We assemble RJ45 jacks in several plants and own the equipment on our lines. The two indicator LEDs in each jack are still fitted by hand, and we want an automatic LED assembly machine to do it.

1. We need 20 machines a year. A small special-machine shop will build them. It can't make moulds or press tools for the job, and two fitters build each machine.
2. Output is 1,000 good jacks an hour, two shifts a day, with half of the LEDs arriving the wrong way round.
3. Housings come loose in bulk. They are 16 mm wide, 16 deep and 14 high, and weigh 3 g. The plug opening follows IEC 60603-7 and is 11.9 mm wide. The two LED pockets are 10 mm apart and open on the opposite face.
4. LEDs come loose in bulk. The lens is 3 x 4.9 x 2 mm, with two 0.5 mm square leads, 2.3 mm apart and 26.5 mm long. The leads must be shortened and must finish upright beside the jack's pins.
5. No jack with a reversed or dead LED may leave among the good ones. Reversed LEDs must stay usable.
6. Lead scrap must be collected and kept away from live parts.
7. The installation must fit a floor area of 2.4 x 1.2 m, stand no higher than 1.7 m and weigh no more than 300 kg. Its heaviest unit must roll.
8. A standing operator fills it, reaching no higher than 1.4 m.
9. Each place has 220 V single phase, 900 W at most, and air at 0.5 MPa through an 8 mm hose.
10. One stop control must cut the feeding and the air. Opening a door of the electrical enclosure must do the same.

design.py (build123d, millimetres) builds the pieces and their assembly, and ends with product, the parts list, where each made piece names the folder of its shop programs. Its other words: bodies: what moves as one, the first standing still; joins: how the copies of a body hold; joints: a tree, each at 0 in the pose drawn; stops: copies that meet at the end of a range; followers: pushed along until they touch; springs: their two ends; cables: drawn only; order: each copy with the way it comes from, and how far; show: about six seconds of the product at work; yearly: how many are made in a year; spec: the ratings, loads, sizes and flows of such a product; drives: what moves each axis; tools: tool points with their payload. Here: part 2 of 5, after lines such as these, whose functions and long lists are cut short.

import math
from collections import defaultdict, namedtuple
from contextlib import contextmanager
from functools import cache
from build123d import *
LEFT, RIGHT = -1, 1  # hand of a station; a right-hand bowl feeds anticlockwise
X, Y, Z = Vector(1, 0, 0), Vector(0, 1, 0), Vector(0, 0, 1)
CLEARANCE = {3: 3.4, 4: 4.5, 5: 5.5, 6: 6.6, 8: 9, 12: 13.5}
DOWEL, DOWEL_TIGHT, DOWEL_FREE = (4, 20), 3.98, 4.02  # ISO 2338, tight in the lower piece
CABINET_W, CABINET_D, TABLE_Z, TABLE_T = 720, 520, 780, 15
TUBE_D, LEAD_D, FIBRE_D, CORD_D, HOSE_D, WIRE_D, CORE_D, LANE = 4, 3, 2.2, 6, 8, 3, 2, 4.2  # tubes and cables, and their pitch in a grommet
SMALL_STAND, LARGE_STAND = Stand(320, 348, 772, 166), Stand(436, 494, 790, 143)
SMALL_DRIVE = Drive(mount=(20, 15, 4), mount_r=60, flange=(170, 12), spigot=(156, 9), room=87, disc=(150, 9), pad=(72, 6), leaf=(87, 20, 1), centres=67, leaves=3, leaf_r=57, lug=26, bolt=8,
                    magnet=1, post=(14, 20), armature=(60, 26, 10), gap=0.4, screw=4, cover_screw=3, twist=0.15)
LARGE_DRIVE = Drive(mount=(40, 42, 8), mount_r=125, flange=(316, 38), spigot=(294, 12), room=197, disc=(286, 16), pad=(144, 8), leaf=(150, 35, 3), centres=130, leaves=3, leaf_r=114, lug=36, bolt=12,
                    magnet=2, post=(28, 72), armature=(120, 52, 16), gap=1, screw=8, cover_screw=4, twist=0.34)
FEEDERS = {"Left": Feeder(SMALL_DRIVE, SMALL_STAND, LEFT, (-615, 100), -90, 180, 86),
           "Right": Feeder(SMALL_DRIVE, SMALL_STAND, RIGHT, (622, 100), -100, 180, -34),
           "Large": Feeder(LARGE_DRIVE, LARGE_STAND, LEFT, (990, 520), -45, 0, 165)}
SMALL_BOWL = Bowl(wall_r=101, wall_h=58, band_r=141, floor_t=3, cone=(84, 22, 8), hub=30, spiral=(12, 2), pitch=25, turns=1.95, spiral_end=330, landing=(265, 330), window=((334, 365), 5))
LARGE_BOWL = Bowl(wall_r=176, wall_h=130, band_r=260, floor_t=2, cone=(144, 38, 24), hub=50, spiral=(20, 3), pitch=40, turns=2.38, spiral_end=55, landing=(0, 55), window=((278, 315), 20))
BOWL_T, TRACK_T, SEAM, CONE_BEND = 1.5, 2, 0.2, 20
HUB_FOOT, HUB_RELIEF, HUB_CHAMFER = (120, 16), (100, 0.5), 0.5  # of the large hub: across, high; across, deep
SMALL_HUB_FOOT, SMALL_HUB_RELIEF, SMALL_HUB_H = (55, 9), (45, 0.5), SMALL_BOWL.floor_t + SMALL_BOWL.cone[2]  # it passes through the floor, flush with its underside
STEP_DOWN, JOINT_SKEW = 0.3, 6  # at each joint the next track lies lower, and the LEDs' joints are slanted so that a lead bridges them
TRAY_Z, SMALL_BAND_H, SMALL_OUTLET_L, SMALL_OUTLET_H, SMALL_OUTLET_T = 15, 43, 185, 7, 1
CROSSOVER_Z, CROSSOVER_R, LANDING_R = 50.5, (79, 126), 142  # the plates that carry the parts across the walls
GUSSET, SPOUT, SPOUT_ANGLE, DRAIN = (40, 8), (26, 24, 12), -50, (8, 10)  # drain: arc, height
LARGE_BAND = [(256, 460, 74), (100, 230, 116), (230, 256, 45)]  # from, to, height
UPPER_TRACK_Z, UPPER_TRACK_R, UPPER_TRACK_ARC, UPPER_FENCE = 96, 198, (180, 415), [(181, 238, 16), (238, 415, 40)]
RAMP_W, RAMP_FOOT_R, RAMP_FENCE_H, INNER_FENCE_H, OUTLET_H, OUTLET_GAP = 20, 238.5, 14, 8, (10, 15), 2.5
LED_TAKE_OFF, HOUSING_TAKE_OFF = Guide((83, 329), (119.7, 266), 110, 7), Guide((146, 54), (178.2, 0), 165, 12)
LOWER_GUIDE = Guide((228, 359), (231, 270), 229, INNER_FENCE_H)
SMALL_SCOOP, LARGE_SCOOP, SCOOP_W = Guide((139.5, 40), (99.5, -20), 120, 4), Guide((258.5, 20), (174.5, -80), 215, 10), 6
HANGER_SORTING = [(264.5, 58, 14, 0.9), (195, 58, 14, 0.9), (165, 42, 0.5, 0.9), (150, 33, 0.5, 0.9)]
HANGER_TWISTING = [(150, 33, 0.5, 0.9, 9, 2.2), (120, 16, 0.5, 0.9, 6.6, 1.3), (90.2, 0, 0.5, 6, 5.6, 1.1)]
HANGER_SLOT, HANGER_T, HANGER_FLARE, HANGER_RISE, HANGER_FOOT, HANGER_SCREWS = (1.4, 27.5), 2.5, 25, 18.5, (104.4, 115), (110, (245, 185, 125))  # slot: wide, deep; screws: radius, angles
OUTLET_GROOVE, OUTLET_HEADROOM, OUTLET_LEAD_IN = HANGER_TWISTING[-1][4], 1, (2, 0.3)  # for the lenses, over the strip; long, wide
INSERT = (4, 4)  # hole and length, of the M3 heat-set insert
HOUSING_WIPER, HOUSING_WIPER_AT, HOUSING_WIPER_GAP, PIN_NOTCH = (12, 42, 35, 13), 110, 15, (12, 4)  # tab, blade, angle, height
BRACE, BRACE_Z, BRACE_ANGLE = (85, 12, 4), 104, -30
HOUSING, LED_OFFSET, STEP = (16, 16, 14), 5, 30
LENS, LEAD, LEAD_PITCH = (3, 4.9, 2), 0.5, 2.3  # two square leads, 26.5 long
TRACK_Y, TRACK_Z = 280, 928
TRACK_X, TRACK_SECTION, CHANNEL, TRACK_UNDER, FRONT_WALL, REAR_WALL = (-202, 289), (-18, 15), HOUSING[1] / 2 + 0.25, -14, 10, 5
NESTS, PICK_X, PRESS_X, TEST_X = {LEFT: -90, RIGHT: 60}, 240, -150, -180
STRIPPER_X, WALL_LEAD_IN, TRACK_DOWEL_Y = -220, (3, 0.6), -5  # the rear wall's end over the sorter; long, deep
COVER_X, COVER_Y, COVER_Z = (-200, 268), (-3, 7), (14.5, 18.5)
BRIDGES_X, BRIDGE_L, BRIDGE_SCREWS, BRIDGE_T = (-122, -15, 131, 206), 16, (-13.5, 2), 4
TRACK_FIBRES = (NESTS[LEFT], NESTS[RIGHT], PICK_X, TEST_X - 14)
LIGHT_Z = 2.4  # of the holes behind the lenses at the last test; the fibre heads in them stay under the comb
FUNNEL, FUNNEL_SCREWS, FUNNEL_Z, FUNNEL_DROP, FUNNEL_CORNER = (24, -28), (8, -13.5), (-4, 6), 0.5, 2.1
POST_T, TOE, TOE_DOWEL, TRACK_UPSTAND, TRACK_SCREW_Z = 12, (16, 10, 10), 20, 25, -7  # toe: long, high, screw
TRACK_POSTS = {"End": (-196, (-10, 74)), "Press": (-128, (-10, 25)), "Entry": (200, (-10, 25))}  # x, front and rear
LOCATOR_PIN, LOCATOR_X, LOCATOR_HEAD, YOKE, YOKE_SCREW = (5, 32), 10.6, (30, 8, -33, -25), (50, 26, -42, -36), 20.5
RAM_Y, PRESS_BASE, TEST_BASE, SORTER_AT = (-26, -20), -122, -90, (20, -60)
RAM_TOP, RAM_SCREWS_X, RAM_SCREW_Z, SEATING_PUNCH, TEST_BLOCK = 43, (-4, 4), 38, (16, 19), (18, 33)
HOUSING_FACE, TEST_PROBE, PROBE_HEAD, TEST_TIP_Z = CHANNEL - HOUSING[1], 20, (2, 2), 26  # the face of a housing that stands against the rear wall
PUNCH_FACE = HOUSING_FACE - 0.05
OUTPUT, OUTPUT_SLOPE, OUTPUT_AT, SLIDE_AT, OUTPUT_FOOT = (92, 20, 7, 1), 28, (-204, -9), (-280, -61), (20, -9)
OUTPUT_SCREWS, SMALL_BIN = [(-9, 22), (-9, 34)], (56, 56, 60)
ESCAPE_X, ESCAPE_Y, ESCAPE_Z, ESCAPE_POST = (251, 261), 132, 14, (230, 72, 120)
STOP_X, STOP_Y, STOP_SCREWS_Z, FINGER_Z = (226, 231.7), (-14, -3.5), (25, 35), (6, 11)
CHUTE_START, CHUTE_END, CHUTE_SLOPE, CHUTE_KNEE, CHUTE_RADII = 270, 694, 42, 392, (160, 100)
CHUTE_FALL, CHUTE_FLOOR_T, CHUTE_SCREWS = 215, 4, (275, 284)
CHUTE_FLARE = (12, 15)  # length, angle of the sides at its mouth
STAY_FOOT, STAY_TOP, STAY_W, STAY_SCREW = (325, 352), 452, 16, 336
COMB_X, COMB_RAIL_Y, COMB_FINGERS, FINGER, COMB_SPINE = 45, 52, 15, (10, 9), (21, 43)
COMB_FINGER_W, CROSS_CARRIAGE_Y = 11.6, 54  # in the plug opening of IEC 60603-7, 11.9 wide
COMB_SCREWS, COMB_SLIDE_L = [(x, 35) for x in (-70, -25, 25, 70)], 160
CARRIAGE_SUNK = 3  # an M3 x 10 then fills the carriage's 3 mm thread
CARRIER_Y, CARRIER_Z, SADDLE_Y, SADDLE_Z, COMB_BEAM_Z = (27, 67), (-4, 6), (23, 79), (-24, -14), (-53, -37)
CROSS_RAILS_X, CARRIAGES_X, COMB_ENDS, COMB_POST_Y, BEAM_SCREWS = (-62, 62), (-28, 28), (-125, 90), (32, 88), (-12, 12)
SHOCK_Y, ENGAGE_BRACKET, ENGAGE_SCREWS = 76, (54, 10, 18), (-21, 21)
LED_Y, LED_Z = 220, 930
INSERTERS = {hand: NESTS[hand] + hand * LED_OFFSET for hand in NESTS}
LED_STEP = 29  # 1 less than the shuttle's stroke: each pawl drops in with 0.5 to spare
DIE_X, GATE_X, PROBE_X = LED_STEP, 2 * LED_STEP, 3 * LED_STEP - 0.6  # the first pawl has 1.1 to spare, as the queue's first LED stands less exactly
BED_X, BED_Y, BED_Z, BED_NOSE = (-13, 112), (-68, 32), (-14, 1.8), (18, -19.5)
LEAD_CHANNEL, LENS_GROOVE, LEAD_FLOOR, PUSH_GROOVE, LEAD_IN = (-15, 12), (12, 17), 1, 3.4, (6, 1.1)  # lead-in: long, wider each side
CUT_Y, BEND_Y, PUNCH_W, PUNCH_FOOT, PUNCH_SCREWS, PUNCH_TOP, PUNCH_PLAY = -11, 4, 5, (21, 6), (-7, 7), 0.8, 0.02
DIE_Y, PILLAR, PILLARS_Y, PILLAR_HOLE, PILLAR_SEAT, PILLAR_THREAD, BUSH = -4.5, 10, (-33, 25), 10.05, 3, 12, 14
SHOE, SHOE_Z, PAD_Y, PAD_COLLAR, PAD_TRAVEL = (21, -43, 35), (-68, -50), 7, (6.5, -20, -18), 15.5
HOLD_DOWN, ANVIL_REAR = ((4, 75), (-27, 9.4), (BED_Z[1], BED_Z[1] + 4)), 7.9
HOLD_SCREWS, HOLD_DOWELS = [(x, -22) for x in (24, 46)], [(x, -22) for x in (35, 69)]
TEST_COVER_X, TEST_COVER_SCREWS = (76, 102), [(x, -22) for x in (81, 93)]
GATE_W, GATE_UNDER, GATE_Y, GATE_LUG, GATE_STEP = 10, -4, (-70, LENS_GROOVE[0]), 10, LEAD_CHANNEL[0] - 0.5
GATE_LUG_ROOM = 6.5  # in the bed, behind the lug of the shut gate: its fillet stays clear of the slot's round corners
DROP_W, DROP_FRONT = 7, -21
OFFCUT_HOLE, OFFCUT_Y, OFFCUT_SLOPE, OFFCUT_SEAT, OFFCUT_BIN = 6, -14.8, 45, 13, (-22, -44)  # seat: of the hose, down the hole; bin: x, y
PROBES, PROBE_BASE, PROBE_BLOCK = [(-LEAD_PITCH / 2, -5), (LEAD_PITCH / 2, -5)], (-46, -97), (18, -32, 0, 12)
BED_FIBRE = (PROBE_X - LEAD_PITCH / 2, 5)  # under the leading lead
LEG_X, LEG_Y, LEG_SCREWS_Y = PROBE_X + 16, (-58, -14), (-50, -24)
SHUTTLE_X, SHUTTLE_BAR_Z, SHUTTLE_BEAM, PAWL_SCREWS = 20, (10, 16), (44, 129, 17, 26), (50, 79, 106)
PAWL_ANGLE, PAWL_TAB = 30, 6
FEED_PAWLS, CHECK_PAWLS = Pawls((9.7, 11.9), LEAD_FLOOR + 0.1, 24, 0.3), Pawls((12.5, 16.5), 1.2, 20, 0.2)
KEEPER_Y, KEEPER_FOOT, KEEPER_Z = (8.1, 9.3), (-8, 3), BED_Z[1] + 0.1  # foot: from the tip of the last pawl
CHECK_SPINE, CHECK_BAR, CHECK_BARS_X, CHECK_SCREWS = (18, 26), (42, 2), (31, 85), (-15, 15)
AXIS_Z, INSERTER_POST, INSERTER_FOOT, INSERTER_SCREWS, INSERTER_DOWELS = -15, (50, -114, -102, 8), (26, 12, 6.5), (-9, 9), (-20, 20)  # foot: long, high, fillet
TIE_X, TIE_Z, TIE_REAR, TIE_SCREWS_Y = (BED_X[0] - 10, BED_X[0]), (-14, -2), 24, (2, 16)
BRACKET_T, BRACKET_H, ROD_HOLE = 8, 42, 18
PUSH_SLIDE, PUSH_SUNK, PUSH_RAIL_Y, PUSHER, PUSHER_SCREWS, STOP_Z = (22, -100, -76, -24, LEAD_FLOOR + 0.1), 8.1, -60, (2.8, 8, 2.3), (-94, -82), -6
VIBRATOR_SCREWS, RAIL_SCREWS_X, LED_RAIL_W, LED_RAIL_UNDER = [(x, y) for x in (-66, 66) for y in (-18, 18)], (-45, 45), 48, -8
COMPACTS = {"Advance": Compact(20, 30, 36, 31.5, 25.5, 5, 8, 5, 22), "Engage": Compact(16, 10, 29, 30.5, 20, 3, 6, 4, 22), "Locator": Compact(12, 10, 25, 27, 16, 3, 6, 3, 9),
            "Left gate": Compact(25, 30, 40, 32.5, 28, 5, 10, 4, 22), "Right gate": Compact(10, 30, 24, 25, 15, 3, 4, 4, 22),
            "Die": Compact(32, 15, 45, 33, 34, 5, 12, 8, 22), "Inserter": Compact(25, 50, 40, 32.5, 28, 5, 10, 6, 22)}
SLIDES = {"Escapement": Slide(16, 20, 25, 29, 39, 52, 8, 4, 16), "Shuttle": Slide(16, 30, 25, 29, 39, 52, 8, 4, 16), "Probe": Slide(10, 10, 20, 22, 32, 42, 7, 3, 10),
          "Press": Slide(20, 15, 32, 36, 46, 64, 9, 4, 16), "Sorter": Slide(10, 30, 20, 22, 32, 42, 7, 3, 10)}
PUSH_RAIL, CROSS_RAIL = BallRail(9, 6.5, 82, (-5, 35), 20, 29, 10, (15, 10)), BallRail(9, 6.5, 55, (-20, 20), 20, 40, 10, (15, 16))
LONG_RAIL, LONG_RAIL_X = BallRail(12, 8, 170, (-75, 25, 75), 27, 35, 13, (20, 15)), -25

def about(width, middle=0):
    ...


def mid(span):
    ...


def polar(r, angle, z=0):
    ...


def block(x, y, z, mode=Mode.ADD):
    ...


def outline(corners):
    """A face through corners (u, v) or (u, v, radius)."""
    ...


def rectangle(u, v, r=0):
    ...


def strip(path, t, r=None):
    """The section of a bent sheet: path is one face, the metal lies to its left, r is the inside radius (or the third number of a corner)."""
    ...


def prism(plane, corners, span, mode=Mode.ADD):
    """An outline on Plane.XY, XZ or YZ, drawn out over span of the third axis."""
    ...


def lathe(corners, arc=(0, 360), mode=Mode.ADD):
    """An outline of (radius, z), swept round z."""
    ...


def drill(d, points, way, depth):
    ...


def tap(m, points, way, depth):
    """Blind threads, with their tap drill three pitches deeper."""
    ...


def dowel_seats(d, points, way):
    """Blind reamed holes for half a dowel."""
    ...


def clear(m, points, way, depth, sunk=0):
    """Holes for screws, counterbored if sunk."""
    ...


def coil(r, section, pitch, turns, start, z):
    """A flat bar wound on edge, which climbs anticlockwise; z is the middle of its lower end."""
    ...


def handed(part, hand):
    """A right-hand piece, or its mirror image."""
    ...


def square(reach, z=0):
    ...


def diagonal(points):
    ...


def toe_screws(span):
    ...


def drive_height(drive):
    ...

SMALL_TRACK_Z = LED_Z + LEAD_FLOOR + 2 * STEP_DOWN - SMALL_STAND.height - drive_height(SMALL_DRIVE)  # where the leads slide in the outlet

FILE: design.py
SMALL_OUTLET_SPAN = (FEEDERS["Left"].at[1] + SMALL_BOWL.wall_r + SMALL_OUTLET_T - LED_Y, LENS_GROOVE[0] + OUTLET_GROOVE)  # from the bowl's wall to just behind the lenses
SMALL_OUTLET_Y, SMALL_OUTLET_W = LED_Y + mid(SMALL_OUTLET_SPAN) - FEEDERS["Left"].at[1], SMALL_OUTLET_SPAN[1] - SMALL_OUTLET_SPAN[0]
SMALL_OUTLET_Z, TRAY_TOP = SMALL_TRACK_Z - LEAD_FLOOR, TRAY_Z + TRACK_T
LARGE_TRACK_Z = TRACK_Z + CHUTE_FALL + STEP_DOWN - LARGE_STAND.height - drive_height(LARGE_DRIVE)
LARGE_OUTLET_R = FEEDERS["Large"].at[1] - TRACK_Y
LARGE_OUTLET_L = FEEDERS["Large"].at[0] - CHUTE_END - OUTLET_GAP
RAMP_R, RAMP_SHIFT = (RAMP_FOOT_R + UPPER_TRACK_R - RAMP_W / 2) / 2, (RAMP_FOOT_R - UPPER_TRACK_R + RAMP_W / 2) / 2


def skew(y):
    return y * math.tan(math.radians(JOINT_SKEW))


def ring(radii, z, arc=(0, 360)):
    with BuildPart() as p:
        lathe(rectangle(radii, z), arc)
    return p.part


def shell(r, z, seam):
    """A rolled wall of outside radius r, with its weld gap at the angle seam."""
    gap = math.degrees(SEAM / 2 / r)
    lathe(rectangle((r - BOWL_T, r), z), (seam + gap, seam + 360 - gap))


def notch(r, arc, z):
    lathe(rectangle((r - 2 * BOWL_T, r + BOWL_T), z), arc, Mode.SUBTRACT)


def cone(bowl, bolt):
    (r, top, high), hole = bowl.cone, CLEARANCE[bolt] / 2
    with BuildPart() as p:
        lathe(strip([(hole, high), (top, high), (r, 0)], BOWL_T, CONE_BEND))
    return p.part


def hub(bowl, bolt, high, foot, rim, relief, deep):
    """It bears on its rim only, so that the centre bolt grips far enough out to carry the bowl's twist."""
    bore = CLEARANCE[bolt]
    with BuildPart() as p:
        lathe([(bore / 2, deep), (relief / 2, deep), (relief / 2, 0), (foot / 2 - HUB_CHAMFER, 0), (foot / 2, HUB_CHAMFER), (foot / 2, rim), (bowl.hub / 2, high), (bore / 2, high)])
    return p.part


def spiral_top(bowl):
    return bowl.floor_t - STEP_DOWN + bowl.pitch * bowl.turns


def spiral_coil(bowl):
    """Its foot is sunk in a slot, just under the face of the floor."""
    return bowl.wall_r - BOWL_T - SEAM - bowl.spiral[0] / 2, bowl.spiral, bowl.pitch, bowl.turns, 180 - bowl.spiral_end - 360 * bowl.turns, bowl.floor_t - STEP_DOWN - bowl.spiral[1] / 2


def bowl_floor(bowl, hole, r):
    """The slot ends where the spiral has climbed clear."""
    foot, arc = (bowl.spiral_end + 360 * bowl.turns) % 360, 360 * (bowl.spiral[1] + STEP_DOWN) / bowl.pitch
    with BuildPart() as p:
        lathe(rectangle((hole / 2, r), about(bowl.floor_t)))
        lathe(rectangle(about(bowl.spiral[0] + 2 * SEAM, spiral_coil(bowl)[0]), about(bowl.floor_t)), (foot - arc - 0.1, foot + 0.1), Mode.SUBTRACT)
    return p.part


def spiral(bowl, hand):
    with BuildPart() as p:
        coil(*spiral_coil(bowl))
    return handed(p.part, hand)


def bowl_wall(bowl, hand, landing_z, tray_z):
    """The parts leave over a plate that lies in its notch, and those that fall off come back by its window."""
    (first, last), (arc, high) = bowl.landing, bowl.window
    with BuildPart() as p:
        shell(bowl.wall_r, (bowl.floor_t, bowl.wall_h), 150)
        notch(bowl.wall_r, (first - 0.1, last + 0.1), (landing_z - TRACK_T, bowl.wall_h))
        notch(bowl.wall_r, arc, (tray_z, tray_z + high))
    return handed(p.part, -hand)


def small_band(hand):
    r = SMALL_BOWL.band_r
    with BuildPart() as p:
        shell(r, (TRAY_Z, TRAY_Z + SMALL_BAND_H), 120)
        notch(r, (45, 90), (SMALL_OUTLET_Z - SMALL_OUTLET_T, SMALL_OUTLET_Z + SMALL_OUTLET_H))
        if hand == RIGHT:
            notch(r, about(DRAIN[0], 180 - SPOUT_ANGLE), (TRAY_TOP, TRAY_TOP + DRAIN[1]))
    return handed(p.part, -hand)


def guide_arc(guide):
    """The centre of a guide's arc, the direction from there to its middle, and the angle that it spans."""
    start, end = polar(*guide.start), polar(*guide.end)
    half, out = (end - start).length / 2, Z.cross(end - start).normalized()
    return (start + end) / 2 - out * math.sqrt(guide.r ** 2 - half ** 2), math.degrees(math.atan2(out.Y, out.X)), 2 * math.degrees(math.asin(half / guide.r))


def guide_fence(guide):
    """A rolled strip, which pushes the parts outward with its round side."""
    return ring((guide.r - BOWL_T, guide.r), (0, guide.high), about(guide_arc(guide)[2]))


def guide_place(guide, z, hand=LEFT):
    centre, way, _ = guide_arc(guide)
    return Pos(-hand * centre.X, centre.Y, z) * Rot(0, 0, way if hand == LEFT else 180 - way)


def scoop(guide):
    """Its hollow edge runs out flush with the band, and leads what has fallen off through the window in the wall."""
    centre, way, span = guide_arc(guide)
    with BuildPart() as p:
        add(Pos(centre) * ring((guide.r, guide.r + SCOOP_W), about(guide.high), about(span - 1, way - 0.5)))
        Cylinder(guide.start[0], guide.high, mode=Mode.INTERSECT)
    return p.part


def hanger_section(angle, lean, flank, nose, groove=0, sunk=0):
    """A slot that takes the leads and not the lens; at its mouth a V, or a groove that keeps the lens from turning."""
    (wide, deep), (web, foot), wall, rim = HANGER_SLOT, HANGER_FOOT, SMALL_BOWL.wall_r + SEAM, SMALL_BOWL.band_r - BOWL_T - SEAM
    along, across = polar(1, lean), polar(1, lean + 90)
    shoulder = Vector(web + deep * along.X + wide * along.Y, SMALL_TRACK_Z + STEP_DOWN + HANGER_RISE * along.Y)
    under, lip = shoulder - across * HANGER_T, shoulder + across * wide
    flare, tip = polar(flank, lean - HANGER_FLARE), lip + along * nose + across * 0.5
    brow, mouth = tip + Vector(0, 1.5 + 2.5 * along.Y), [under + flare, shoulder + flare]
    if groove:
        corner, crest = shoulder + along * groove - across * sunk, shoulder + along * groove + across * wide
        under = shoulder - across * (sunk + HANGER_T)
        mouth = [under + along * ((rim - under.X) / along.X), Vector(rim, crest.Y + 1), crest, corner, shoulder - across * sunk]
    corners = [Vector(wall, TRAY_TOP), Vector(foot, TRAY_TOP), under + along * ((foot - under.X) / along.X), *mouth, shoulder,
               shoulder - along * deep, lip - along * deep, lip, tip, brow, Vector(wall, brow.Y + 0.5 + 9 * (1 - lean / HANGER_SORTING[0][1]))]
    return Rot(0, 0, angle) * (Plane.XZ * outline([(q.X, q.Y) for q in corners]))


def hanger_screws(z=TRAY_TOP):
    return [polar(HANGER_SCREWS[0], angle, z) for angle in HANGER_SCREWS[1]]


@cache
def led_hanger():
    """An LED comes lengthwise; its leads swing down into the slot and it hangs by its lens. Where the outer flank ends, all others fall on the tray.
    The slot then twists level, so that the LEDs leave side by side with their lenses outward, and their queue pushes them on through the outlet."""
    with BuildPart() as p:
        for sections in (HANGER_SORTING, HANGER_TWISTING):
            for one, other in zip(sections, sections[1:]):
                loft([hanger_section(*(a + (b - a) * k / 4 for a, b in zip(one, other))) for k in range(5)])
        drill(INSERT[0], hanger_screws(), Z, INSERT[1] + 2.5)
    return p.part


@cache
def make_left_led_hanger():
    return handed(led_hanger(), RIGHT)


@cache
def make_right_led_hanger():
    return handed(led_hanger(), LEFT)


@cache
def make_led_take_off():
    return guide_fence(LED_TAKE_OFF)


@cache
def make_housing_take_off():
    return guide_fence(HOUSING_TAKE_OFF)


@cache
def make_lower_inner_fence():
    return guide_fence(LOWER_GUIDE)


@cache
def make_small_scoop():
    return scoop(SMALL_SCOOP)


@cache
def make_large_scoop():
    return scoop(LARGE_SCOOP)


def channel(length, width, legs, t):
    """A folded channel along x; z = 0 is its floor."""
    with BuildPart() as p:
        prism(Plane.YZ, strip([(width / 2, legs[1]), (width / 2, 0), (-width / 2, 0), (-width / 2, legs[0])], t), (0, length))
    return p.part


@cache
def make_outlet_gusset():
    with BuildPart() as p:
        prism(Plane.XY, [(0, 0), (0, -GUSSET[1]), (4, -GUSSET[1]), (GUSSET[0], -2), (GUSSET[0], 0)], (0, TRACK_T))
    return p.part


@cache
def make_large_band():
    r = LARGE_BOWL.band_r
    with BuildPart() as p:
        shell(r, (0, max(high for *_, high in LARGE_BAND)), 60)
        for start, end, high in LARGE_BAND:
            notch(r, (start, end), (high, LARGE_BOWL.wall_h))
    return p.part


@cache
def make_upper_fence():
    with BuildPart() as p:
        for start, end, high in UPPER_FENCE:
            lathe(rectangle((UPPER_TRACK_R, UPPER_TRACK_R + BOWL_T), (0, high)), (start, end))
    return p.part


RAMP_HELIX = (2 * (UPPER_TRACK_Z - LARGE_TRACK_Z), 0.5, 0)  # pitch, turns, start
RAMP_COIL = (RAMP_R, (RAMP_W, TRACK_T), *RAMP_HELIX, -TRACK_T / 2)
RAMP_FENCE_COIL = (RAMP_R + RAMP_W / 2 + SEAM + TRACK_T / 2, (TRACK_T, RAMP_FENCE_H), *RAMP_HELIX, RAMP_FENCE_H / 2 - TRACK_T)
RAMP_INNER_COIL = (RAMP_R - RAMP_W / 2 - SEAM - BOWL_T / 2, (BOWL_T, INNER_FENCE_H + TRACK_T), *RAMP_HELIX, (INNER_FENCE_H - TRACK_T) / 2)


def ramp_bar(helix):
    with BuildPart() as p:
        coil(*helix)
    return p.part


@cache
def make_small_bowl_floor():
    return bowl_floor(SMALL_BOWL, SMALL_HUB_FOOT[0] + 2 * SEAM, SMALL_BOWL.wall_r + 3)


@cache
def make_large_bowl_floor():
    return bowl_floor(LARGE_BOWL, CLEARANCE[LARGE_DRIVE.bolt], LARGE_BOWL.band_r - BOWL_T)


@cache
def make_small_hub():
    return hub(SMALL_BOWL, SMALL_DRIVE.bolt, SMALL_HUB_H, *SMALL_HUB_FOOT, *SMALL_HUB_RELIEF)


@cache
def make_large_hub():
    return hub(LARGE_BOWL, LARGE_DRIVE.bolt, LARGE_BOWL.cone[2], *HUB_FOOT, *HUB_RELIEF)


@cache
def make_small_cone():
    return cone(SMALL_BOWL, SMALL_DRIVE.bolt)


@cache
def make_large_cone():
    return cone(LARGE_BOWL, LARGE_DRIVE.bolt)


@cache
def make_left_spiral():
    return spiral(SMALL_BOWL, LEFT)


@cache
def make_right_spiral():
    return spiral(SMALL_BOWL, RIGHT)


@cache
def make_large_spiral():
    return spiral(LARGE_BOWL, LEFT)


@cache
def make_left_bowl_wall():
    return bowl_wall(SMALL_BOWL, LEFT, CROSSOVER_Z, TRAY_TOP)


@cache
def make_right_bowl_wall():
    return bowl_wall(SMALL_BOWL, RIGHT, CROSSOVER_Z, TRAY_TOP)


@cache
def make_large_bowl_wall():
    return bowl_wall(LARGE_BOWL, LEFT, UPPER_TRACK_Z, LARGE_BOWL.floor_t)


@cache
def make_small_tray():
    with BuildPart() as p:
        lathe(rectangle((SMALL_BOWL.wall_r + SEAM, SMALL_BOWL.band_r - BOWL_T - SEAM), about(TRACK_T)))
        clear(3, hanger_screws(-TRACK_T / 2), Z, TRACK_T)
    return p.part


@cache
def make_left_band():
    return small_band(LEFT)


@cache
def make_right_band():
    return small_band(RIGHT)


@cache
def make_small_outer_track():
    """It takes the LEDs from the end of the spiral across the wall, to the hanger."""
    return ring(CROSSOVER_R, about(TRACK_T), SMALL_BOWL.landing)


@cache
def make_housing_wiper():
    """It sweeps every housing off the spiral but those whose pins stand up along the wall, which pass its notch; y = 0 is the wall."""
    tab, blade, angle, high = HOUSING_WIPER
    with BuildPart() as p:
        prism(Plane.XY, strip([tuple(polar(blade, -angle))[:2], (0, 0), (-tab, 0)], BOWL_T), (0, high))
        with Locations(Rot(0, 0, -angle)):
            block((-2 * tab, PIN_NOTCH[0]), about(3 * tab), (0, PIN_NOTCH[1]), Mode.SUBTRACT)
    return p.part


@cache
def make_small_outlet():
    return channel(SMALL_OUTLET_L, SMALL_OUTLET_W, (SMALL_OUTLET_H - 1, SMALL_OUTLET_H - 1), SMALL_OUTLET_T)


@cache
def make_outlet_strip():
    """The leads slide on it, and the lenses hang beside its rear edge; y as for the LED channel."""
    (front, rear), (long, wide), end = LEAD_CHANNEL, OUTLET_LEAD_IN, SMALL_OUTLET_L + skew(LED_RAIL_W / 2)
    with BuildPart() as p:
        prism(Plane.XY, [(0, front), (end - skew(front), front), (end - skew(rear), rear), (long, rear), (0, rear - wide)], about(LEAD_FLOOR))
    return p.part


@cache
def make_outlet_lid():
    """It keeps the leads down on the strip, from the outlet's front leg to just short of the lenses."""
    (long, wide), front, rear = OUTLET_LEAD_IN, SMALL_OUTLET_SPAN[0], LENS_GROOVE[0] - SEAM
    with BuildPart() as p:
        prism(Plane.XY, [(0, front), (SMALL_OUTLET_L, front), (SMALL_OUTLET_L, rear), (long, rear), (0, rear - wide)], about(SMALL_OUTLET_T))
    return p.part


@cache
def make_drain_spout():
    return channel(SPOUT[0], SPOUT[1], (SPOUT[2], SPOUT[2]), SMALL_OUTLET_T)


@cache
def make_upper_track():
    """Its landing reaches in through the wall, to the end of the spiral."""
    with BuildPart() as p:
        lathe(rectangle((LARGE_BOWL.wall_r + SEAM, UPPER_TRACK_R - SEAM), (-TRACK_T, 0)), UPPER_TRACK_ARC)
        lathe(rectangle((LANDING_R, UPPER_TRACK_R - SEAM), (-TRACK_T, 0)), LARGE_BOWL.landing)
    return p.part


@cache
def make_upper_inner_fence():
    """Its face lies between those of the take-off and of the ramp's inner fence, so that no end stands in the way."""
    face = UPPER_TRACK_R - RAMP_W
    return ring((face - BOWL_T, face), (0, INNER_FENCE_H), (UPPER_TRACK_ARC[0] + 0.2, 359.7))


@cache
def make_ramp():
    return ramp_bar(RAMP_COIL)


@cache
def make_ramp_fence():
    return ramp_bar(RAMP_FENCE_COIL)


@cache
def make_ramp_inner_fence():
    return ramp_bar(RAMP_INNER_COIL)


BRACE_SLOPE = math.degrees(math.atan2(BRACE_Z - LARGE_BAND[0][2], LARGE_BOWL.band_r - UPPER_TRACK_R - BOWL_T))


@cache
def make_bowl_brace():
    """Its mitred end butts against the upper fence's outer face; it lies on the band."""
    length, w, t = BRACE
    with BuildPart() as p:
        prism(Plane.XZ, [(0, 0), (length, 0), (length, t), (-t * math.tan(math.radians(BRACE_SLOPE)), t)], about(w))
    return p.part


@cache
def make_lower_track():
    return ring((LOWER_GUIDE.start[0] - 2, LARGE_BOWL.band_r - BOWL_T - SEAM), (-TRACK_T, 0), (270, 360))


@cache
def make_lower_fence():
    """Its face lies 0.3 behind that of the ramp's fence."""
    face = RAMP_FOOT_R + RAMP_W / 2 + SEAM + STEP_DOWN
    return ring((face, face + BOWL_T), (0, RAMP_FENCE_H - TRACK_T), (270, 359.8))


@cache
def make_large_outlet():
    return channel(LARGE_OUTLET_L, 2 * CHANNEL + 2, OUTLET_H, BOWL_T)


@cache
def make_outlet_cover():
    with BuildPart() as p:
        block((0, LARGE_OUTLET_L), (COVER_Y[0], CHANNEL + 1 + BOWL_T), (0, TRACK_T))
    return p.part


# ---------------------------------------------------------------- housing chute: about its lower end, on the floor of the channel

def chute_line(high):
    """The chute's floor line raised by high: x, z and the radius at each corner."""
    shift, run = high * math.tan(math.radians(CHUTE_SLOPE / 2)), CHUTE_FALL / math.tan(math.radians(CHUTE_SLOPE))
    knee = CHUTE_KNEE - CHUTE_START - shift
    return [(0, high), (knee, high, CHUTE_RADII[0] - high), (knee + run, CHUTE_FALL + high, CHUTE_RADII[1] + high), (CHUTE_END - CHUTE_START, CHUTE_FALL + high)]


def chute_strip(low, high, y):
    with BuildPart() as p:
        prism(Plane.XZ, chute_line(low) + chute_line(high)[::-1], y)
    return p.part


@cache
def make_chute_floor():
    with BuildPart() as p:
        add(chute_strip(-CHUTE_FLOOR_T, 0, about(2 * CHANNEL)))
        drill(3, [(x - CHUTE_START, 0) for x in CHUTE_SCREWS], -Z, CHUTE_FLOOR_T)
    return p.part


def chute_side(side, high):
    """Its upper end is bent out, to take the housings over from the bowl's wider outlet."""
    (length, angle), end, y = CHUTE_FLARE, CHUTE_END - CHUTE_START, side * CHANNEL
    knee, z = end - length, (CHUTE_FALL - CHUTE_FLOOR_T, CHUTE_FALL + high)
    mouth = [(knee - 2, y), (knee, y), tuple(Vector(knee, y) + polar(length - 0.5, side * angle))[:2]]
    with BuildPart() as p:
        add(chute_strip(-CHUTE_FLOOR_T, high, sorted((y, y + side * TRACK_T))))
        block((knee - 2, end), about(4 * CHANNEL), z, Mode.SUBTRACT)
        prism(Plane.XY, strip(mouth[::side], TRACK_T), z)
    return p.part


@cache
def make_chute_front_side():
    return chute_side(-1, OUTLET_H[0])


@cache
def make_chute_rear_side():
    return chute_side(1, OUTLET_H[1])


@cache
def make_chute_cover():
    return chute_strip(OUTLET_H[1], OUTLET_H[1] + TRACK_T, (COVER_Y[0], CHANNEL + TRACK_T))


@cache
def make_chute_stay():
    """About its screw, on the table."""
    slope = math.radians(CHUTE_SLOPE)
    top = Vector(STAY_TOP - STAY_SCREW, TRACK_Z - TABLE_Z + (STAY_TOP - CHUTE_KNEE) * math.tan(slope) - CHUTE_FLOOR_T / math.cos(slope)) - polar(TRACK_T, CHUTE_SLOPE + 90)
    tip = top + polar(20, CHUTE_SLOPE)
    with BuildPart() as p:
        prism(Plane.XZ, strip([(x - STAY_SCREW, 0) for x in STAY_FOOT] + [(top.X, top.Y), (tip.X, tip.Y)], TRACK_T), about(STAY_W))
        clear(6, [(0, 0)], Z, TRACK_T)
    return p.part


# ---------------------------------------------------------------- where the cylinders are fixed

def slide_length(s):
    return s.dead + s.stroke


def slide_holes(s):
    """The two cross holes of a slide cylinder: y, z."""
    return [(s.body - 5, slide_length(s) / 2 + z) for z in (-s.holes, s.holes)]


def slide_table_holes(s, out=0):
    """The four threads in its table, which has run out by out: x, z."""
    return [(x, slide_length(s) - back + out) for x in about(s.width - 11) for back in (30, 10)]


def slide_plate_holes(s):
    return [(x, 20) for x in about(s.width - 11)]


def carriage_holes(rail):
    """Across and along the rail."""
    return [(u, v) for u in about(rail.screws[0]) for v in about(rail.screws[1])]


# ---------------------------------------------------------------- housing track

TRACK_TABLE, LED_TABLE = TABLE_Z - TRACK_Z, TABLE_Z - LED_Z
PRESS, PROBE, SORTER, ESCAPE, SHUTTLE = (SLIDES[name] for name in ("Press", "Probe", "Sorter", "Escapement", "Shuttle"))


def toed_plate(span, table, top, dowel=False):
    """An upright plate about x = 0 with a toe at the front and the rear; top: its corners from the rear to the front."""
    (front, rear), (long, high, _) = span, TOE
    heel = rear + (TOE_DOWEL + 5 if dowel else long)
    prism(Plane.YZ, [(front, table + high, 5), (front - long, table + high), (front - long, table), (heel, table), (heel, table + high), (rear, table + high, 5), *top], about(POST_T))
    clear(5, [(0, y, table) for y in toe_screws(span)], Z, high)
    if dowel:
        drill(DOWEL_FREE, [(0, rear + TOE_DOWEL, table)], Z, high)


def track_post(name):
    """The track lies on its seat and is drawn against its upstand."""
    (front, rear), back, step = TRACK_POSTS[name][1], TRACK_SECTION[1], TRACK_UNDER - 10
    behind = [(rear, step), (TRACK_UPSTAND, step, 5)] if rear > TRACK_UPSTAND else []
    relief = [(back, TRACK_UNDER - 4.5, 4.1), (back - 9, TRACK_UNDER - 4.5, 4.1), (back - 9, TRACK_UNDER)]
    toed_plate((front, rear), TRACK_TABLE, [*behind, (TRACK_UPSTAND, 0), (back, 0), *relief, (front, TRACK_UNDER)], dowel=True)
    clear(5, [(0, TRACK_UPSTAND, TRACK_SCREW_Z)], -Y, TRACK_UPSTAND - back)


@cache
def make_entry_post():
    with BuildPart() as p:
        track_post("Entry")
    return p.part


@cache
def make_press_post():
    with BuildPart() as p:
        track_post("Press")
        dowel_seats(DOWEL_TIGHT, [(0, TRACK_DOWEL_Y, TRACK_UNDER)], -Z)
        drill(PRESS.screw, [(-POST_T / 2, RAM_Y[1] + PRESS.height - y, PRESS_BASE + z) for y, z in slide_holes(PRESS)], X, POST_T)
    return p.part


@cache
def make_end_post():
    with BuildPart() as p:
        track_post("End")
        drill(PROBE.screw, [(-POST_T / 2, RAM_Y[1] + PROBE.height - y, TEST_BASE + z) for y, z in slide_holes(PROBE)], X, POST_T)
        drill(SORTER.screw, [(-POST_T / 2, SORTER_AT[0] + z, SORTER_AT[1] + y) for y, z in slide_holes(SORTER)], X, POST_T)
    return p.part

@cache
def make_housing_track():
    """Its rear wall runs on over the sorter, and strips the last jack off the comb."""
    front, (long, deep) = (TRACK_SECTION[0], -CHANNEL), WALL_LEAD_IN
    with BuildPart() as p:
        block(TRACK_X, TRACK_SECTION, (TRACK_UNDER, 0))
        block(TRACK_X, front, (0, FRONT_WALL))
        block((STRIPPER_X, TRACK_X[1]), (CHANNEL, TRACK_SECTION[1]), (0, REAR_WALL))
        block((CHUTE_START, TRACK_X[1]), TRACK_SECTION, (-CHUTE_FLOOR_T, FRONT_WALL), Mode.SUBTRACT)
        block(about(SEATING_PUNCH[0] + 2, PRESS_X), front, (3, FRONT_WALL), Mode.SUBTRACT)
        block(about(10, mid(STOP_X)), front, (3, FRONT_WALL), Mode.SUBTRACT)
        for hand, nest in NESTS.items():
            left, right = about(FUNNEL[0] + 0.04, INSERTERS[hand])
            prism(Plane.XY, [(left, front[0]), (right, front[0]), (right, front[1] - deep), (right + long, front[1]), (left - long, front[1]), (left, front[1] - deep)], (0, FRONT_WALL), Mode.SUBTRACT)
            prism(Plane.XY, [(left, front[0]), (right, front[0]), (right, front[1], FUNNEL_CORNER), (left, front[1], FUNNEL_CORNER)], (FUNNEL_Z[0], 0), Mode.SUBTRACT)
            drill(3, [(INSERTERS[hand] + x, FUNNEL_SCREWS[1], TRACK_UNDER) for x in about(2 * FUNNEL_SCREWS[0])], Z, FUNNEL_Z[0] - TRACK_UNDER)
            drill(LOCATOR_PIN[0], [(nest + x, 0, TRACK_UNDER) for x in about(2 * LOCATOR_X)], Z, FRONT_WALL - TRACK_UNDER)
            tap(4, [(nest + x, 0, TRACK_UNDER) for x in about(2 * YOKE_SCREW)], Z, 9)
        tap(4, [(x, BRIDGE_SCREWS[0], FRONT_WALL) for x in BRIDGES_X], -Z, 10)
        tap(5, [(x, TRACK_SECTION[1], TRACK_SCREW_Z) for x, _ in TRACK_POSTS.values()], -Y, 12)
        drill(DOWEL_FREE, [(TRACK_POSTS["Press"][0], TRACK_DOWEL_Y, TRACK_UNDER)], Z, -TRACK_UNDER)
        clear(3, [(x, 0, TRACK_UNDER) for x in CHUTE_SCREWS], Z, -TRACK_UNDER, sunk=3.8)
        drill(3, [(TEST_X + x, TRACK_SECTION[1], LIGHT_Z) for x in about(2 * LED_OFFSET)], -Y, TRACK_SECTION[1] - CHANNEL)
    return p.part


@cache
def make_track_cover():
    with BuildPart() as p:
        block(COVER_X, COVER_Y, COVER_Z)
        drill(3, [(x, BRIDGE_SCREWS[1], COVER_Z[0]) for x in BRIDGES_X + TRACK_FIBRES], Z, COVER_Z[1] - COVER_Z[0])
    return p.part


@cache
def make_cover_bridge():
    """It holds the cover over the channel, and lets the upright leads pass."""
    front, top, inside = TRACK_SECTION[0], COVER_Z[1] + BRIDGE_T, -CHANNEL - 1.25
    with BuildPart() as p:
        prism(Plane.YZ, [(front, FRONT_WALL), (inside, FRONT_WALL), (inside, COVER_Z[1]), (COVER_Y[1], COVER_Z[1]), (COVER_Y[1], top), (front, top)], about(BRIDGE_L))
        clear(4, [(0, BRIDGE_SCREWS[0], top)], -Z, top - FRONT_WALL)
        clear(3, [(0, BRIDGE_SCREWS[1], top)], -Z, BRIDGE_T)
    return p.part


@cache
def make_funnel_guide():
    """It fills its pocket in the track's wall, with a lead-in for the housings at each end. Its groove lies under the bed's, and narrows toward the housing."""
    (w, front), rear, floor, (long, deep) = FUNNEL, -CHANNEL, LED_Z - TRACK_Z - FUNNEL_DROP, WALL_LEAD_IN
    side = [(w / 2, front + 0.2), (w / 2, rear - deep, FUNNEL_CORNER), (w / 2 - long, rear)]
    with BuildPart() as p:
        prism(Plane.XY, side + [(-x, *rest) for x, *rest in side[::-1]], FUNNEL_Z)
        prism(Plane.XY, [(-2.5, front), (2.5, front), (PUSH_GROOVE / 2, front + 10), (PUSH_GROOVE / 2, rear), (-PUSH_GROOVE / 2, rear), (-PUSH_GROOVE / 2, front + 10)], (floor, FUNNEL_Z[1]), Mode.SUBTRACT)
        clear(3, [(x, FUNNEL_SCREWS[1], FUNNEL_Z[0]) for x in about(2 * FUNNEL_SCREWS[0])], Z, FUNNEL_Z[1] - FUNNEL_Z[0])
    return p.part


@cache
def make_locator_yoke():
    (length, w, bottom, floor), c, inside = YOKE, COMPACTS["Locator"], LOCATOR_HEAD[0] / 2 + 1
    with BuildPart() as p:
        prism(Plane.XZ, [(-length / 2, bottom), (length / 2, bottom), (length / 2, TRACK_UNDER), (inside, TRACK_UNDER), (inside, floor, 3.5), (-inside, floor, 3.5), (-inside, TRACK_UNDER), (-length / 2, TRACK_UNDER)], about(w))
        clear(4, [(x, 0, bottom) for x in about(2 * YOKE_SCREW)], Z, TRACK_UNDER - bottom)
        drill(c.rod + 2, [(0, 0, bottom)], Z, floor - bottom)
        drill(c.screw, diagonal(square(c.pitch / 2, bottom)), Z, floor - bottom)
    return p.part


@cache
def make_locator_head():
    length, w, bottom, top = LOCATOR_HEAD
    with BuildPart() as p:
        block(about(length), about(w), (0, top - bottom))
        drill(LOCATOR_PIN[0], [(x, 0) for x in about(2 * LOCATOR_X)], Z, top - bottom)
        drill(COMPACTS["Locator"].stud, [(0, 0)], Z, top - bottom)
    return p.part


def locator_profile():
    """0.024 tight in the head, 0.06 free in the track; its taper draws a housing in by 1."""
    (d, length), seat = LOCATOR_PIN, LOCATOR_HEAD[3] - LOCATOR_HEAD[2]
    tight, free = d / 2 + 0.012, d / 2 - 0.03
    return [(tight - 0.3, 0), (tight, 0.3), (tight, seat), (free, seat + 0.5), (free, length - 4), (free - 1, length)]


@cache
def make_locator_pin():
    with BuildPart() as p:
        lathe([(0, 0), *locator_profile(), (0, LOCATOR_PIN[1])])
    return p.part


def ram(s, base, width):
    """It reaches from the table of a slide cylinder up the front of the track."""
    holes = [(x, RAM_Y[0], base + z) for x, z in diagonal(slide_table_holes(s, s.stroke))]
    low, shoulder, foot = holes[0][2] - 6, holes[1][2] + 6, s.width / 2 - 1
    side = [(foot, low), (foot, shoulder), (width / 2, shoulder + 12, 10), (width / 2, RAM_TOP)] if foot > width / 2 else [(foot, low), (foot, RAM_TOP)]
    with BuildPart() as p:
        prism(Plane.XZ, side + [(-x, *rest) for x, *rest in side[::-1]], RAM_Y)
        clear(s.screw, holes, Y, RAM_Y[1] - RAM_Y[0])
        clear(3, [(x, RAM_Y[0], RAM_SCREW_Z) for x in RAM_SCREWS_X], Y, RAM_Y[1] - RAM_Y[0])
    return p.part


@cache
def make_press_ram():
    return ram(PRESS, PRESS_BASE, SEATING_PUNCH[0])


@cache
def make_test_ram():
    return ram(PROBE, TEST_BASE, TEST_BLOCK[0])


@cache
def make_seating_punch():
    """Its ramp pushes the housing against the rear wall and wipes the leads into their grooves; its face passes 0.05 from the housing."""
    (w, bottom), face = SEATING_PUNCH, PUNCH_FACE
    with BuildPart() as p:
        prism(Plane.YZ, [(RAM_Y[1], bottom), (face - 2.5, bottom), (face, bottom + 6), (face, RAM_TOP), (RAM_Y[1], RAM_TOP)], about(w))
        drill(3, [(x, RAM_Y[1], RAM_SCREW_Z) for x in RAM_SCREWS_X], Y, face - RAM_Y[1])
    return p.part


def test_pins():
    return [(x + lead, HOUSING_FACE + LEAD / 2, RAM_TOP) for x in about(2 * LED_OFFSET) for lead in about(LEAD_PITCH)]


@cache
def make_test_block():
    w, bottom = TEST_BLOCK
    with BuildPart() as p:
        block(about(w), (RAM_Y[1], -4), (bottom, RAM_TOP))
        drill(1.4, test_pins(), -Z, RAM_TOP - bottom)
        tap(3, [(x, RAM_Y[1], RAM_SCREW_Z) for x in RAM_SCREWS_X], Y, 7)
    return p.part


@cache
def make_output_chute():
    return channel(OUTPUT[0], OUTPUT[1], (OUTPUT[2], OUTPUT[2]), OUTPUT[3])


SORTER_X, SORTER_TOP = TRACK_POSTS["End"][0] - POST_T / 2 - SORTER.width / 2, SORTER_AT[1] + SORTER.height
SORTER_SCREWS = [(SORTER_X - OUTPUT_AT[0] + x, SORTER_AT[0] + z) for x, z in diagonal(slide_table_holes(SORTER))]


def output_foot(high, screw, holes):
    """An angle that is spot welded to the chute's rear wall; z = 0 is its underside."""
    wall, x = OUTPUT[1] / 2 + OUTPUT[3], about(*OUTPUT_FOOT)
    with BuildPart() as p:
        prism(Plane.YZ, strip([(wall, high), (wall, 0), (holes[-1][1] + 7, 0)], TRACK_T), x)
        clear(screw, holes, Z, TRACK_T)
    return p.part


@cache
def make_sorter_foot():
    return output_foot(OUTPUT_AT[1] + 3 - SORTER_TOP, SORTER.screw, SORTER_SCREWS)


@cache
def make_output_foot():
    return output_foot(SLIDE_AT[1] + 3 - TRACK_TABLE, 4, OUTPUT_SCREWS)


# ---------------------------------------------------------------- escapement

ESCAPE_TOP = ESCAPE_Z + ESCAPE.width


def escape_screws():
    return [(ESCAPE_Y - z, ESCAPE_Z + ESCAPE.width / 2 + x) for x, z in diagonal(slide_table_holes(ESCAPE))]


def escape_post_screws():
    return [ESCAPE_Y - z for _, z in slide_holes(ESCAPE)]


@cache
def make_escapement_post():
    with BuildPart() as p:
        toed_plate(ESCAPE_POST[1:], TRACK_TABLE, [(ESCAPE_POST[2], ESCAPE_Z), (ESCAPE_POST[1], ESCAPE_Z)])
        tap(ESCAPE.screw, [(0, y, ESCAPE_Z) for y in escape_post_screws()], -Z, 12)
    return p.part


@cache
def make_escapement_arm():
    """The finger under it enters the second housing when the blade at its tip lets the first go."""
    tip, root, under = FINGER[1] + 10, FINGER[1] + 20, COVER_Z[1] + 2
    rear = escape_screws()[0][0] + 7
    with BuildPart() as p:
        prism(Plane.YZ, [(STOP_Y[1], under), (root, under, 3.5), (root, FINGER_Z[1], 3.5), (tip + 2, FINGER_Z[1]), (tip, FINGER_Z[1] - 1), (tip, FINGER_Z[0]), (root + 10, FINGER_Z[0]), (root + 20, ESCAPE_Z + 1, 8),
                         (rear, ESCAPE_Z + 1), (rear, ESCAPE_TOP), (STOP_Y[1], ESCAPE_TOP)], about(ESCAPE_X[1] - ESCAPE_X[0]))
        clear(ESCAPE.screw, [(-FINGER[0] / 2, y, z) for y, z in escape_screws()], X, FINGER[0])
        tap(3, [(0, STOP_Y[1], z) for z in STOP_SCREWS_Z], Y, 8)
    return p.part


@cache
def make_stop_blade():
    left, right = (x - mid(ESCAPE_X) for x in STOP_X)
    under, end = COVER_Z[1] + 2, FINGER[0] / 2
    with BuildPart() as p:
        prism(Plane.XZ, [(left, 4), (right, 4), (right, under, 3.5), (end, under), (end, ESCAPE_TOP), (-end - 4, ESCAPE_TOP), (left, under + 8)], STOP_Y)
        clear(3, [(0, STOP_Y[0], z) for z in STOP_SCREWS_Z], Y, STOP_Y[1] - STOP_Y[0])
    return p.part


# ---------------------------------------------------------------- comb transfer

ADVANCE, ENGAGE = COMPACTS["Advance"], COMPACTS["Engage"]


def comb_post():
    front, rear = COMB_POST_Y
    toed_plate(COMB_POST_Y, TRACK_TABLE, [(rear, 0), (front, 0)], dowel=True)
    clear(5, [(-POST_T / 2, COMB_RAIL_Y + y, mid(COMB_BEAM_Z)) for y in BEAM_SCREWS], X, POST_T)
    drill(8, [(-POST_T / 2, SHOCK_Y, mid(SADDLE_Z))], X, POST_T)  # M8 x 1, for the shock absorber


@cache
def make_comb_end_post():
    with BuildPart() as p:
        comb_post()
    return p.part


@cache
def make_comb_cylinder_post():
    with BuildPart() as p:
        comb_post()
        drill(ROD_HOLE, [(-POST_T / 2, COMB_RAIL_Y, mid(SADDLE_Z))], X, POST_T)
        drill(ADVANCE.screw, [(-POST_T / 2, COMB_RAIL_Y + y, mid(SADDLE_Z) + z) for y, z, _ in diagonal(square(ADVANCE.pitch / 2))], X, POST_T)
    return p.part


@cache
def make_comb_beam():
    t = COMB_BEAM_Z[1] - COMB_BEAM_Z[0]
    with BuildPart() as p:
        block(COMB_ENDS, about(38), (-t, 0))
        tap(3, [(LONG_RAIL_X + x, 0) for x in LONG_RAIL.holes], -Z, 8)
        for x, way in zip(COMB_ENDS, (X, -X)):
            tap(5, [(x, y, -t / 2) for y in BEAM_SCREWS], way, 12)
    return p.part


def saddle_screws():
    return [(x + v, COMB_RAIL_Y + u, SADDLE_Z[1]) for x in CARRIAGES_X for u, v in carriage_holes(LONG_RAIL)]


def carrier_screws():
    return [(x + u, CROSS_CARRIAGE_Y + v, CARRIER_Z[1]) for x in CROSS_RAILS_X for u, v in carriage_holes(CROSS_RAIL)]


@cache
def make_comb_saddle():
    t = SADDLE_Z[1] - SADDLE_Z[0]
    with BuildPart() as p:
        block(about(COMB_SLIDE_L), SADDLE_Y, SADDLE_Z)
        clear(3, saddle_screws(), -Z, t, sunk=CARRIAGE_SUNK)
        drill(3, [(x, mid(SADDLE_Y) + y, SADDLE_Z[1]) for x in CROSS_RAILS_X for y in CROSS_RAIL.holes], -Z, t)
        tap(ADVANCE.stud, [(COMB_SLIDE_L / 2, COMB_RAIL_Y, mid(SADDLE_Z))], -X, 10)
        tap(4, [(x, SADDLE_Y[1], mid(SADDLE_Z)) for x in ENGAGE_SCREWS], -Y, 8)
    return p.part


@cache
def make_engage_bracket():
    w, t, top = ENGAGE_BRACKET
    with BuildPart() as p:
        prism(Plane.XZ, [(-w / 2, SADDLE_Z[0]), (w / 2, SADDLE_Z[0]), (w / 2, SADDLE_Z[1]), (ENGAGE.side / 2 + 1, top), (-ENGAGE.side / 2 - 1, top), (-w / 2, SADDLE_Z[1])], (0, t))
        clear(4, [(x, 0, mid(SADDLE_Z)) for x in ENGAGE_SCREWS], Y, t)
        drill(ROD_HOLE - 4, [(0, 0, mid(CARRIER_Z))], Y, t)
        drill(ENGAGE.screw, [(x, 0, mid(CARRIER_Z) + z) for x, z, _ in diagonal(square(ENGAGE.pitch / 2))], Y, t)
    return p.part


@cache
def make_comb_carrier():
    t = CARRIER_Z[1] - CARRIER_Z[0]
    with BuildPart() as p:
        block(about(COMB_SLIDE_L), CARRIER_Y, CARRIER_Z)
        clear(3, carrier_screws(), -Z, t, sunk=CARRIAGE_SUNK)
        drill(4, [(x, y, CARRIER_Z[1]) for x, y in COMB_SCREWS], -Z, t)
        tap(ENGAGE.stud, [(0, CARRIER_Y[1], mid(CARRIER_Z))], -Y, 10)
    return p.part


@cache
def make_comb():
    """Its fingers go into the plug openings of the housings, and set each down within 0.15 of its station."""
    w, tip, (root, rear) = COMB_FINGER_W, FINGER[1], COMB_SPINE
    fingers = [PICK_X - COMB_X - k * STEP for k in range(COMB_FINGERS)][::-1]
    edge = [corner for x in fingers for corner in ((x - w / 2, root, 3.5), (x - w / 2, tip + 2), (x - w / 2 + 1, tip), (x + w / 2 - 1, tip), (x + w / 2, tip + 2), (x + w / 2, root, 3.5))]
    with BuildPart() as p:
        prism(Plane.XY, edge[1:-1] + [(fingers[-1] + w / 2, rear - 10), (COMB_SLIDE_L / 2, rear), (-COMB_SLIDE_L / 2, rear), (fingers[0] - w / 2, rear - 10)], FINGER_Z)
        clear(4, [(x, y, FINGER_Z[0]) for x, y in COMB_SCREWS], Z, FINGER_Z[1] - FINGER_Z[0])
    return p.part


# ---------------------------------------------------------------- LED units, drawn for the right hand

DIE, INSERTER = COMPACTS["Die"], COMPACTS["Inserter"]
BED_T = BED_Z[1] - BED_Z[0]
INSERTER_FOOT_SCREW = INSERTER_POST[1] - INSERTER_FOOT[0] + 8


def shuttle_screws():
    return [(SHUTTLE_X + z, BED_Y[0] + y, BED_Z[1]) for y, z in slide_holes(SHUTTLE)]


def shuttle_bar_screws():
    return [(SHUTTLE_X + z, BED_Z[1] + SHUTTLE.width / 2 + x) for x, z in slide_table_holes(SHUTTLE, SHUTTLE.stroke)[2:]]


def led_channel(inner, end):
    """The leads slide on its floor, the lens in a groove along the rear; end(y) is its slanted outer end, where it is flared."""
    (front, _), (near, far), (long, wide) = LEAD_CHANNEL, LENS_GROOVE, LEAD_IN
    tips, lens = end(front), end(mid(LENS_GROOVE))
    prism(Plane.XY, [(inner, front), (tips - long, front), (tips + long, front - 2 * wide), (tips + long, near), (inner, near)], (LEAD_FLOOR, BED_Z[1]), Mode.SUBTRACT)
    prism(Plane.XY, [(inner, near), (lens - long, near), (lens + long, near - 2 * wide), (lens + long, far + 2 * wide), (lens - long, far), (inner, far)], (0, BED_Z[1]), Mode.SUBTRACT)


def bed_end(y):
    return BED_X[1] - skew(y + LED_RAIL_W / 2)


OFFCUT_AT, OFFCUT_WAY = Vector(DIE_X, OFFCUT_Y, LEAD_FLOOR), (-X).rotate(Axis.Y, -OFFCUT_SLOPE)


def check_screws():
    return [(x + u, mid(CHECK_SPINE)) for x in CHECK_BARS_X for u in CHECK_SCREWS]


@cache
def bed_body():
    """An LED is tested, dropped if it is reversed, cut and bent, and pushed out to the rear, one step apart."""
    (inner, outer), (front, rear), (bottom, top) = BED_X, BED_Y, BED_Z
    half, throat, exit_x = PUSH_GROOVE / 2, LENS_GROOVE[1], GATE_X - GATE_W / 2
    push = [(half + 0.6, LENS_GROOVE[0], 1.6), (half + 0.6, throat), (half, throat + 4), (half, rear)]
    with BuildPart() as p:
        prism(Plane.XY, [(inner, BED_NOSE[1]), (*BED_NOSE, 7), (BED_NOSE[0], front), (outer, front), (outer, -LED_RAIL_W / 2), (bed_end(rear), rear), (inner, rear)], BED_Z)
        led_channel(0, bed_end)
        block(about(2 * push[0][0]), (BED_NOSE[1], throat), (LEAD_FLOOR, top), Mode.SUBTRACT)
        prism(Plane.XY, [push[0][:2]] + push[1:] + [(-x, *rest) for x, *rest in push[::-1]], (0, top), Mode.SUBTRACT)
        prism(Plane.XY, rectangle(about(GATE_W, GATE_X), (front - GATE_W, throat), 2.6), (GATE_UNDER, top), Mode.SUBTRACT)
        prism(Plane.XY, rectangle(about(GATE_W, GATE_X), (front - GATE_W, GATE_Y[0] + GATE_LUG + GATE_LUG_ROOM), 2.6), BED_Z, Mode.SUBTRACT)
        prism(Plane.XY, rectangle(about(DROP_W, GATE_X), (DROP_FRONT, throat), 2.6), BED_Z, Mode.SUBTRACT)
        prism(Plane.XY, [(exit_x - 2, LENS_GROOVE[0]), (exit_x, LENS_GROOVE[0] - 0.3), (exit_x, LENS_GROOVE[0])], (0, top), Mode.SUBTRACT)
        prism(Plane.XY, rectangle(about(PUNCH_W + 6, DIE_X), (PUNCH_Y[0] - PUNCH_PLAY, PUNCH_Y[1] + PUNCH_PLAY), 2.6), BED_Z, Mode.SUBTRACT)  # it guides the punch at the cut
        drill(3.2, [(DIE_X, PAD_Y, bottom)], Z, BED_T)
        drill(5.5, [(PROBE_X, PROBES[0][1], bottom)], Z, BED_T)
        drill(3, [(*BED_FIBRE, bottom)], Z, BED_T)
        drill(DOWEL_TIGHT, [(x, y, bottom) for x, y in HOLD_DOWELS], Z, BED_T)
        tap(4, [(inner, y, mid(TIE_Z)) for y in TIE_SCREWS_Y], X, 8)
        drill(4, [(x, y, bottom) for x, y in HOLD_SCREWS + TEST_COVER_SCREWS] + [(x, y, bottom) for x, y, _ in shuttle_screws()], Z, BED_T)
        tap(3, [(x, y, top) for x, y in check_screws()], -Z, 7)
        clear(5, [(DIE_X, y, top) for y in PILLARS_Y] + [(LEG_X, y, top) for y in LEG_SCREWS_Y], -Z, BED_T, sunk=5.5)
        drill(PILLAR_HOLE, [(DIE_X, y, bottom) for y in PILLARS_Y], Z, PILLAR_SEAT)
        tap(4, [(0, BED_NOSE[1], STOP_Z)], Y, 12)
    return p.part


@cache
def led_bed():
    """The cut ends drop straight into a slanted hole, and slide down to the hose."""
    with BuildPart() as p:
        add(bed_body())
        drill(OFFCUT_HOLE, [OFFCUT_AT - OFFCUT_WAY * OFFCUT_HOLE], OFFCUT_WAY, 2 * BED_T)
        drill(HOSE_D, [OFFCUT_AT + OFFCUT_WAY * OFFCUT_SEAT], OFFCUT_WAY, BED_T)
    return p.part


@cache
def hold_down():
    """The front edge of its window is the fixed cutter, the rear edge the anvil that the leads are bent round; over the gate it holds the LED back by its lens."""
    (inner, outer), (front, rear), z = HOLD_DOWN
    end, step_x = DIE_X + PUNCH_W + 2, GATE_X - GATE_W
    with BuildPart() as p:
        prism(Plane.XY, [(inner, BED_NOSE[1]), (BED_NOSE[0], front), (outer, front), (outer, rear), (step_x + 4, rear), (step_x - 4, ANVIL_REAR, 10),
                         (inner, ANVIL_REAR), (inner, BEND_Y), (end, BEND_Y, 3.5), (end, CUT_Y, 3.5), (inner, CUT_Y)], z)
        clear(4, [(x, y, z[0]) for x, y in HOLD_SCREWS], Z, z[1] - z[0])
        drill(DOWEL_FREE, [(x, y, z[0]) for x, y in HOLD_DOWELS], Z, z[1] - z[0])
    return p.part


@cache
def make_test_cover():
    """An insulator: the probes lift the leads off the steel bed against it, and run into its hole when there are none."""
    _, y, z = HOLD_DOWN
    with BuildPart() as p:
        block(TEST_COVER_X, y, z)
        clear(4, [(x, y, z[0]) for x, y in TEST_COVER_SCREWS] + [(PROBE_X, PROBES[0][1], z[0])], Z, z[1] - z[0])
    return p.part


@cache
def shuttle_bar():
    (inner, outer, root, rear), (bottom, top) = SHUTTLE_BEAM, SHUTTLE_BAR_Z
    face, screws = BED_Y[0] + SHUTTLE.height, shuttle_bar_screws()
    bridge = screws[0][0] - 7
    with BuildPart() as p:
        prism(Plane.XY, [(bridge, face), (outer, face), (outer, rear), (inner, rear), (inner, root), (bridge, root, 7)], SHUTTLE_BAR_Z)
        block((bridge, outer), (face, face + 5), (top, BED_Z[1] + SHUTTLE.width))
        clear(SHUTTLE.screw, [(x, face, z) for x, z in screws], Y, 5)
        drill(3, [(x, (root + rear) / 2, bottom) for x in PAWL_SCREWS], Z, top - bottom)
    return p.part


def pawls(kind, tips, start, spine, z, holes, keeper=False):
    """A spring strip whose underside lies at z; its fingers slope down toward the inserter, and hang free until an LED lifts them."""
    slope = math.tan(math.radians(PAWL_ANGLE))
    with BuildPart() as p:
        block((start, tips[-1] + kind.length), spine, (z, z + kind.t))
        for x in tips:
            block((x + kind.length - PAWL_TAB, x + kind.length), (kind.y[1], spine[0]), (z, z + kind.t))
            prism(Plane.XZ, strip([(x, kind.tip_z), (x + (z - kind.tip_z) / slope, z), (x + kind.length, z)], kind.t, 1.5), kind.y)
        if keeper:
            (toe, heel), root = (tips[0] + x for x in KEEPER_FOOT), tips[0] + kind.length
            block((root - PAWL_TAB, root), (KEEPER_Y[1], kind.y[0]), (z, z + kind.t))
            prism(Plane.XZ, strip([(toe, KEEPER_Z), (heel, KEEPER_Z), (heel + (z - KEEPER_Z) / slope, z), (root, z)], kind.t, 1.5), KEEPER_Y)
        clear(3, [(x, mid(spine), z) for x in holes], Z, kind.t)
    return p.part


def pawl_nose(kind):
    """How far a tip's upper corner leads its lower one."""
    return kind.t * math.sin(math.radians(PAWL_ANGLE))


@cache
def pawl_leaf():
    """Three pawls drop between the leads and push the front one. On the way back they draw each LED against its check pawl, and ride over it.
    A keeper beside the last pawl lies over the bent LED's leads, so that it can't tip while that pawl comes and goes."""
    behind = 0.5 + pawl_nose(FEED_PAWLS) - (LEAD_PITCH - LEAD) / 2
    return pawls(FEED_PAWLS, [k * LED_STEP + behind for k in (1, 2, 3)], SHUTTLE_BEAM[0], SHUTTLE_BEAM[2:], SHUTTLE_BAR_Z[0] - FEED_PAWLS.t, PAWL_SCREWS, keeper=True)
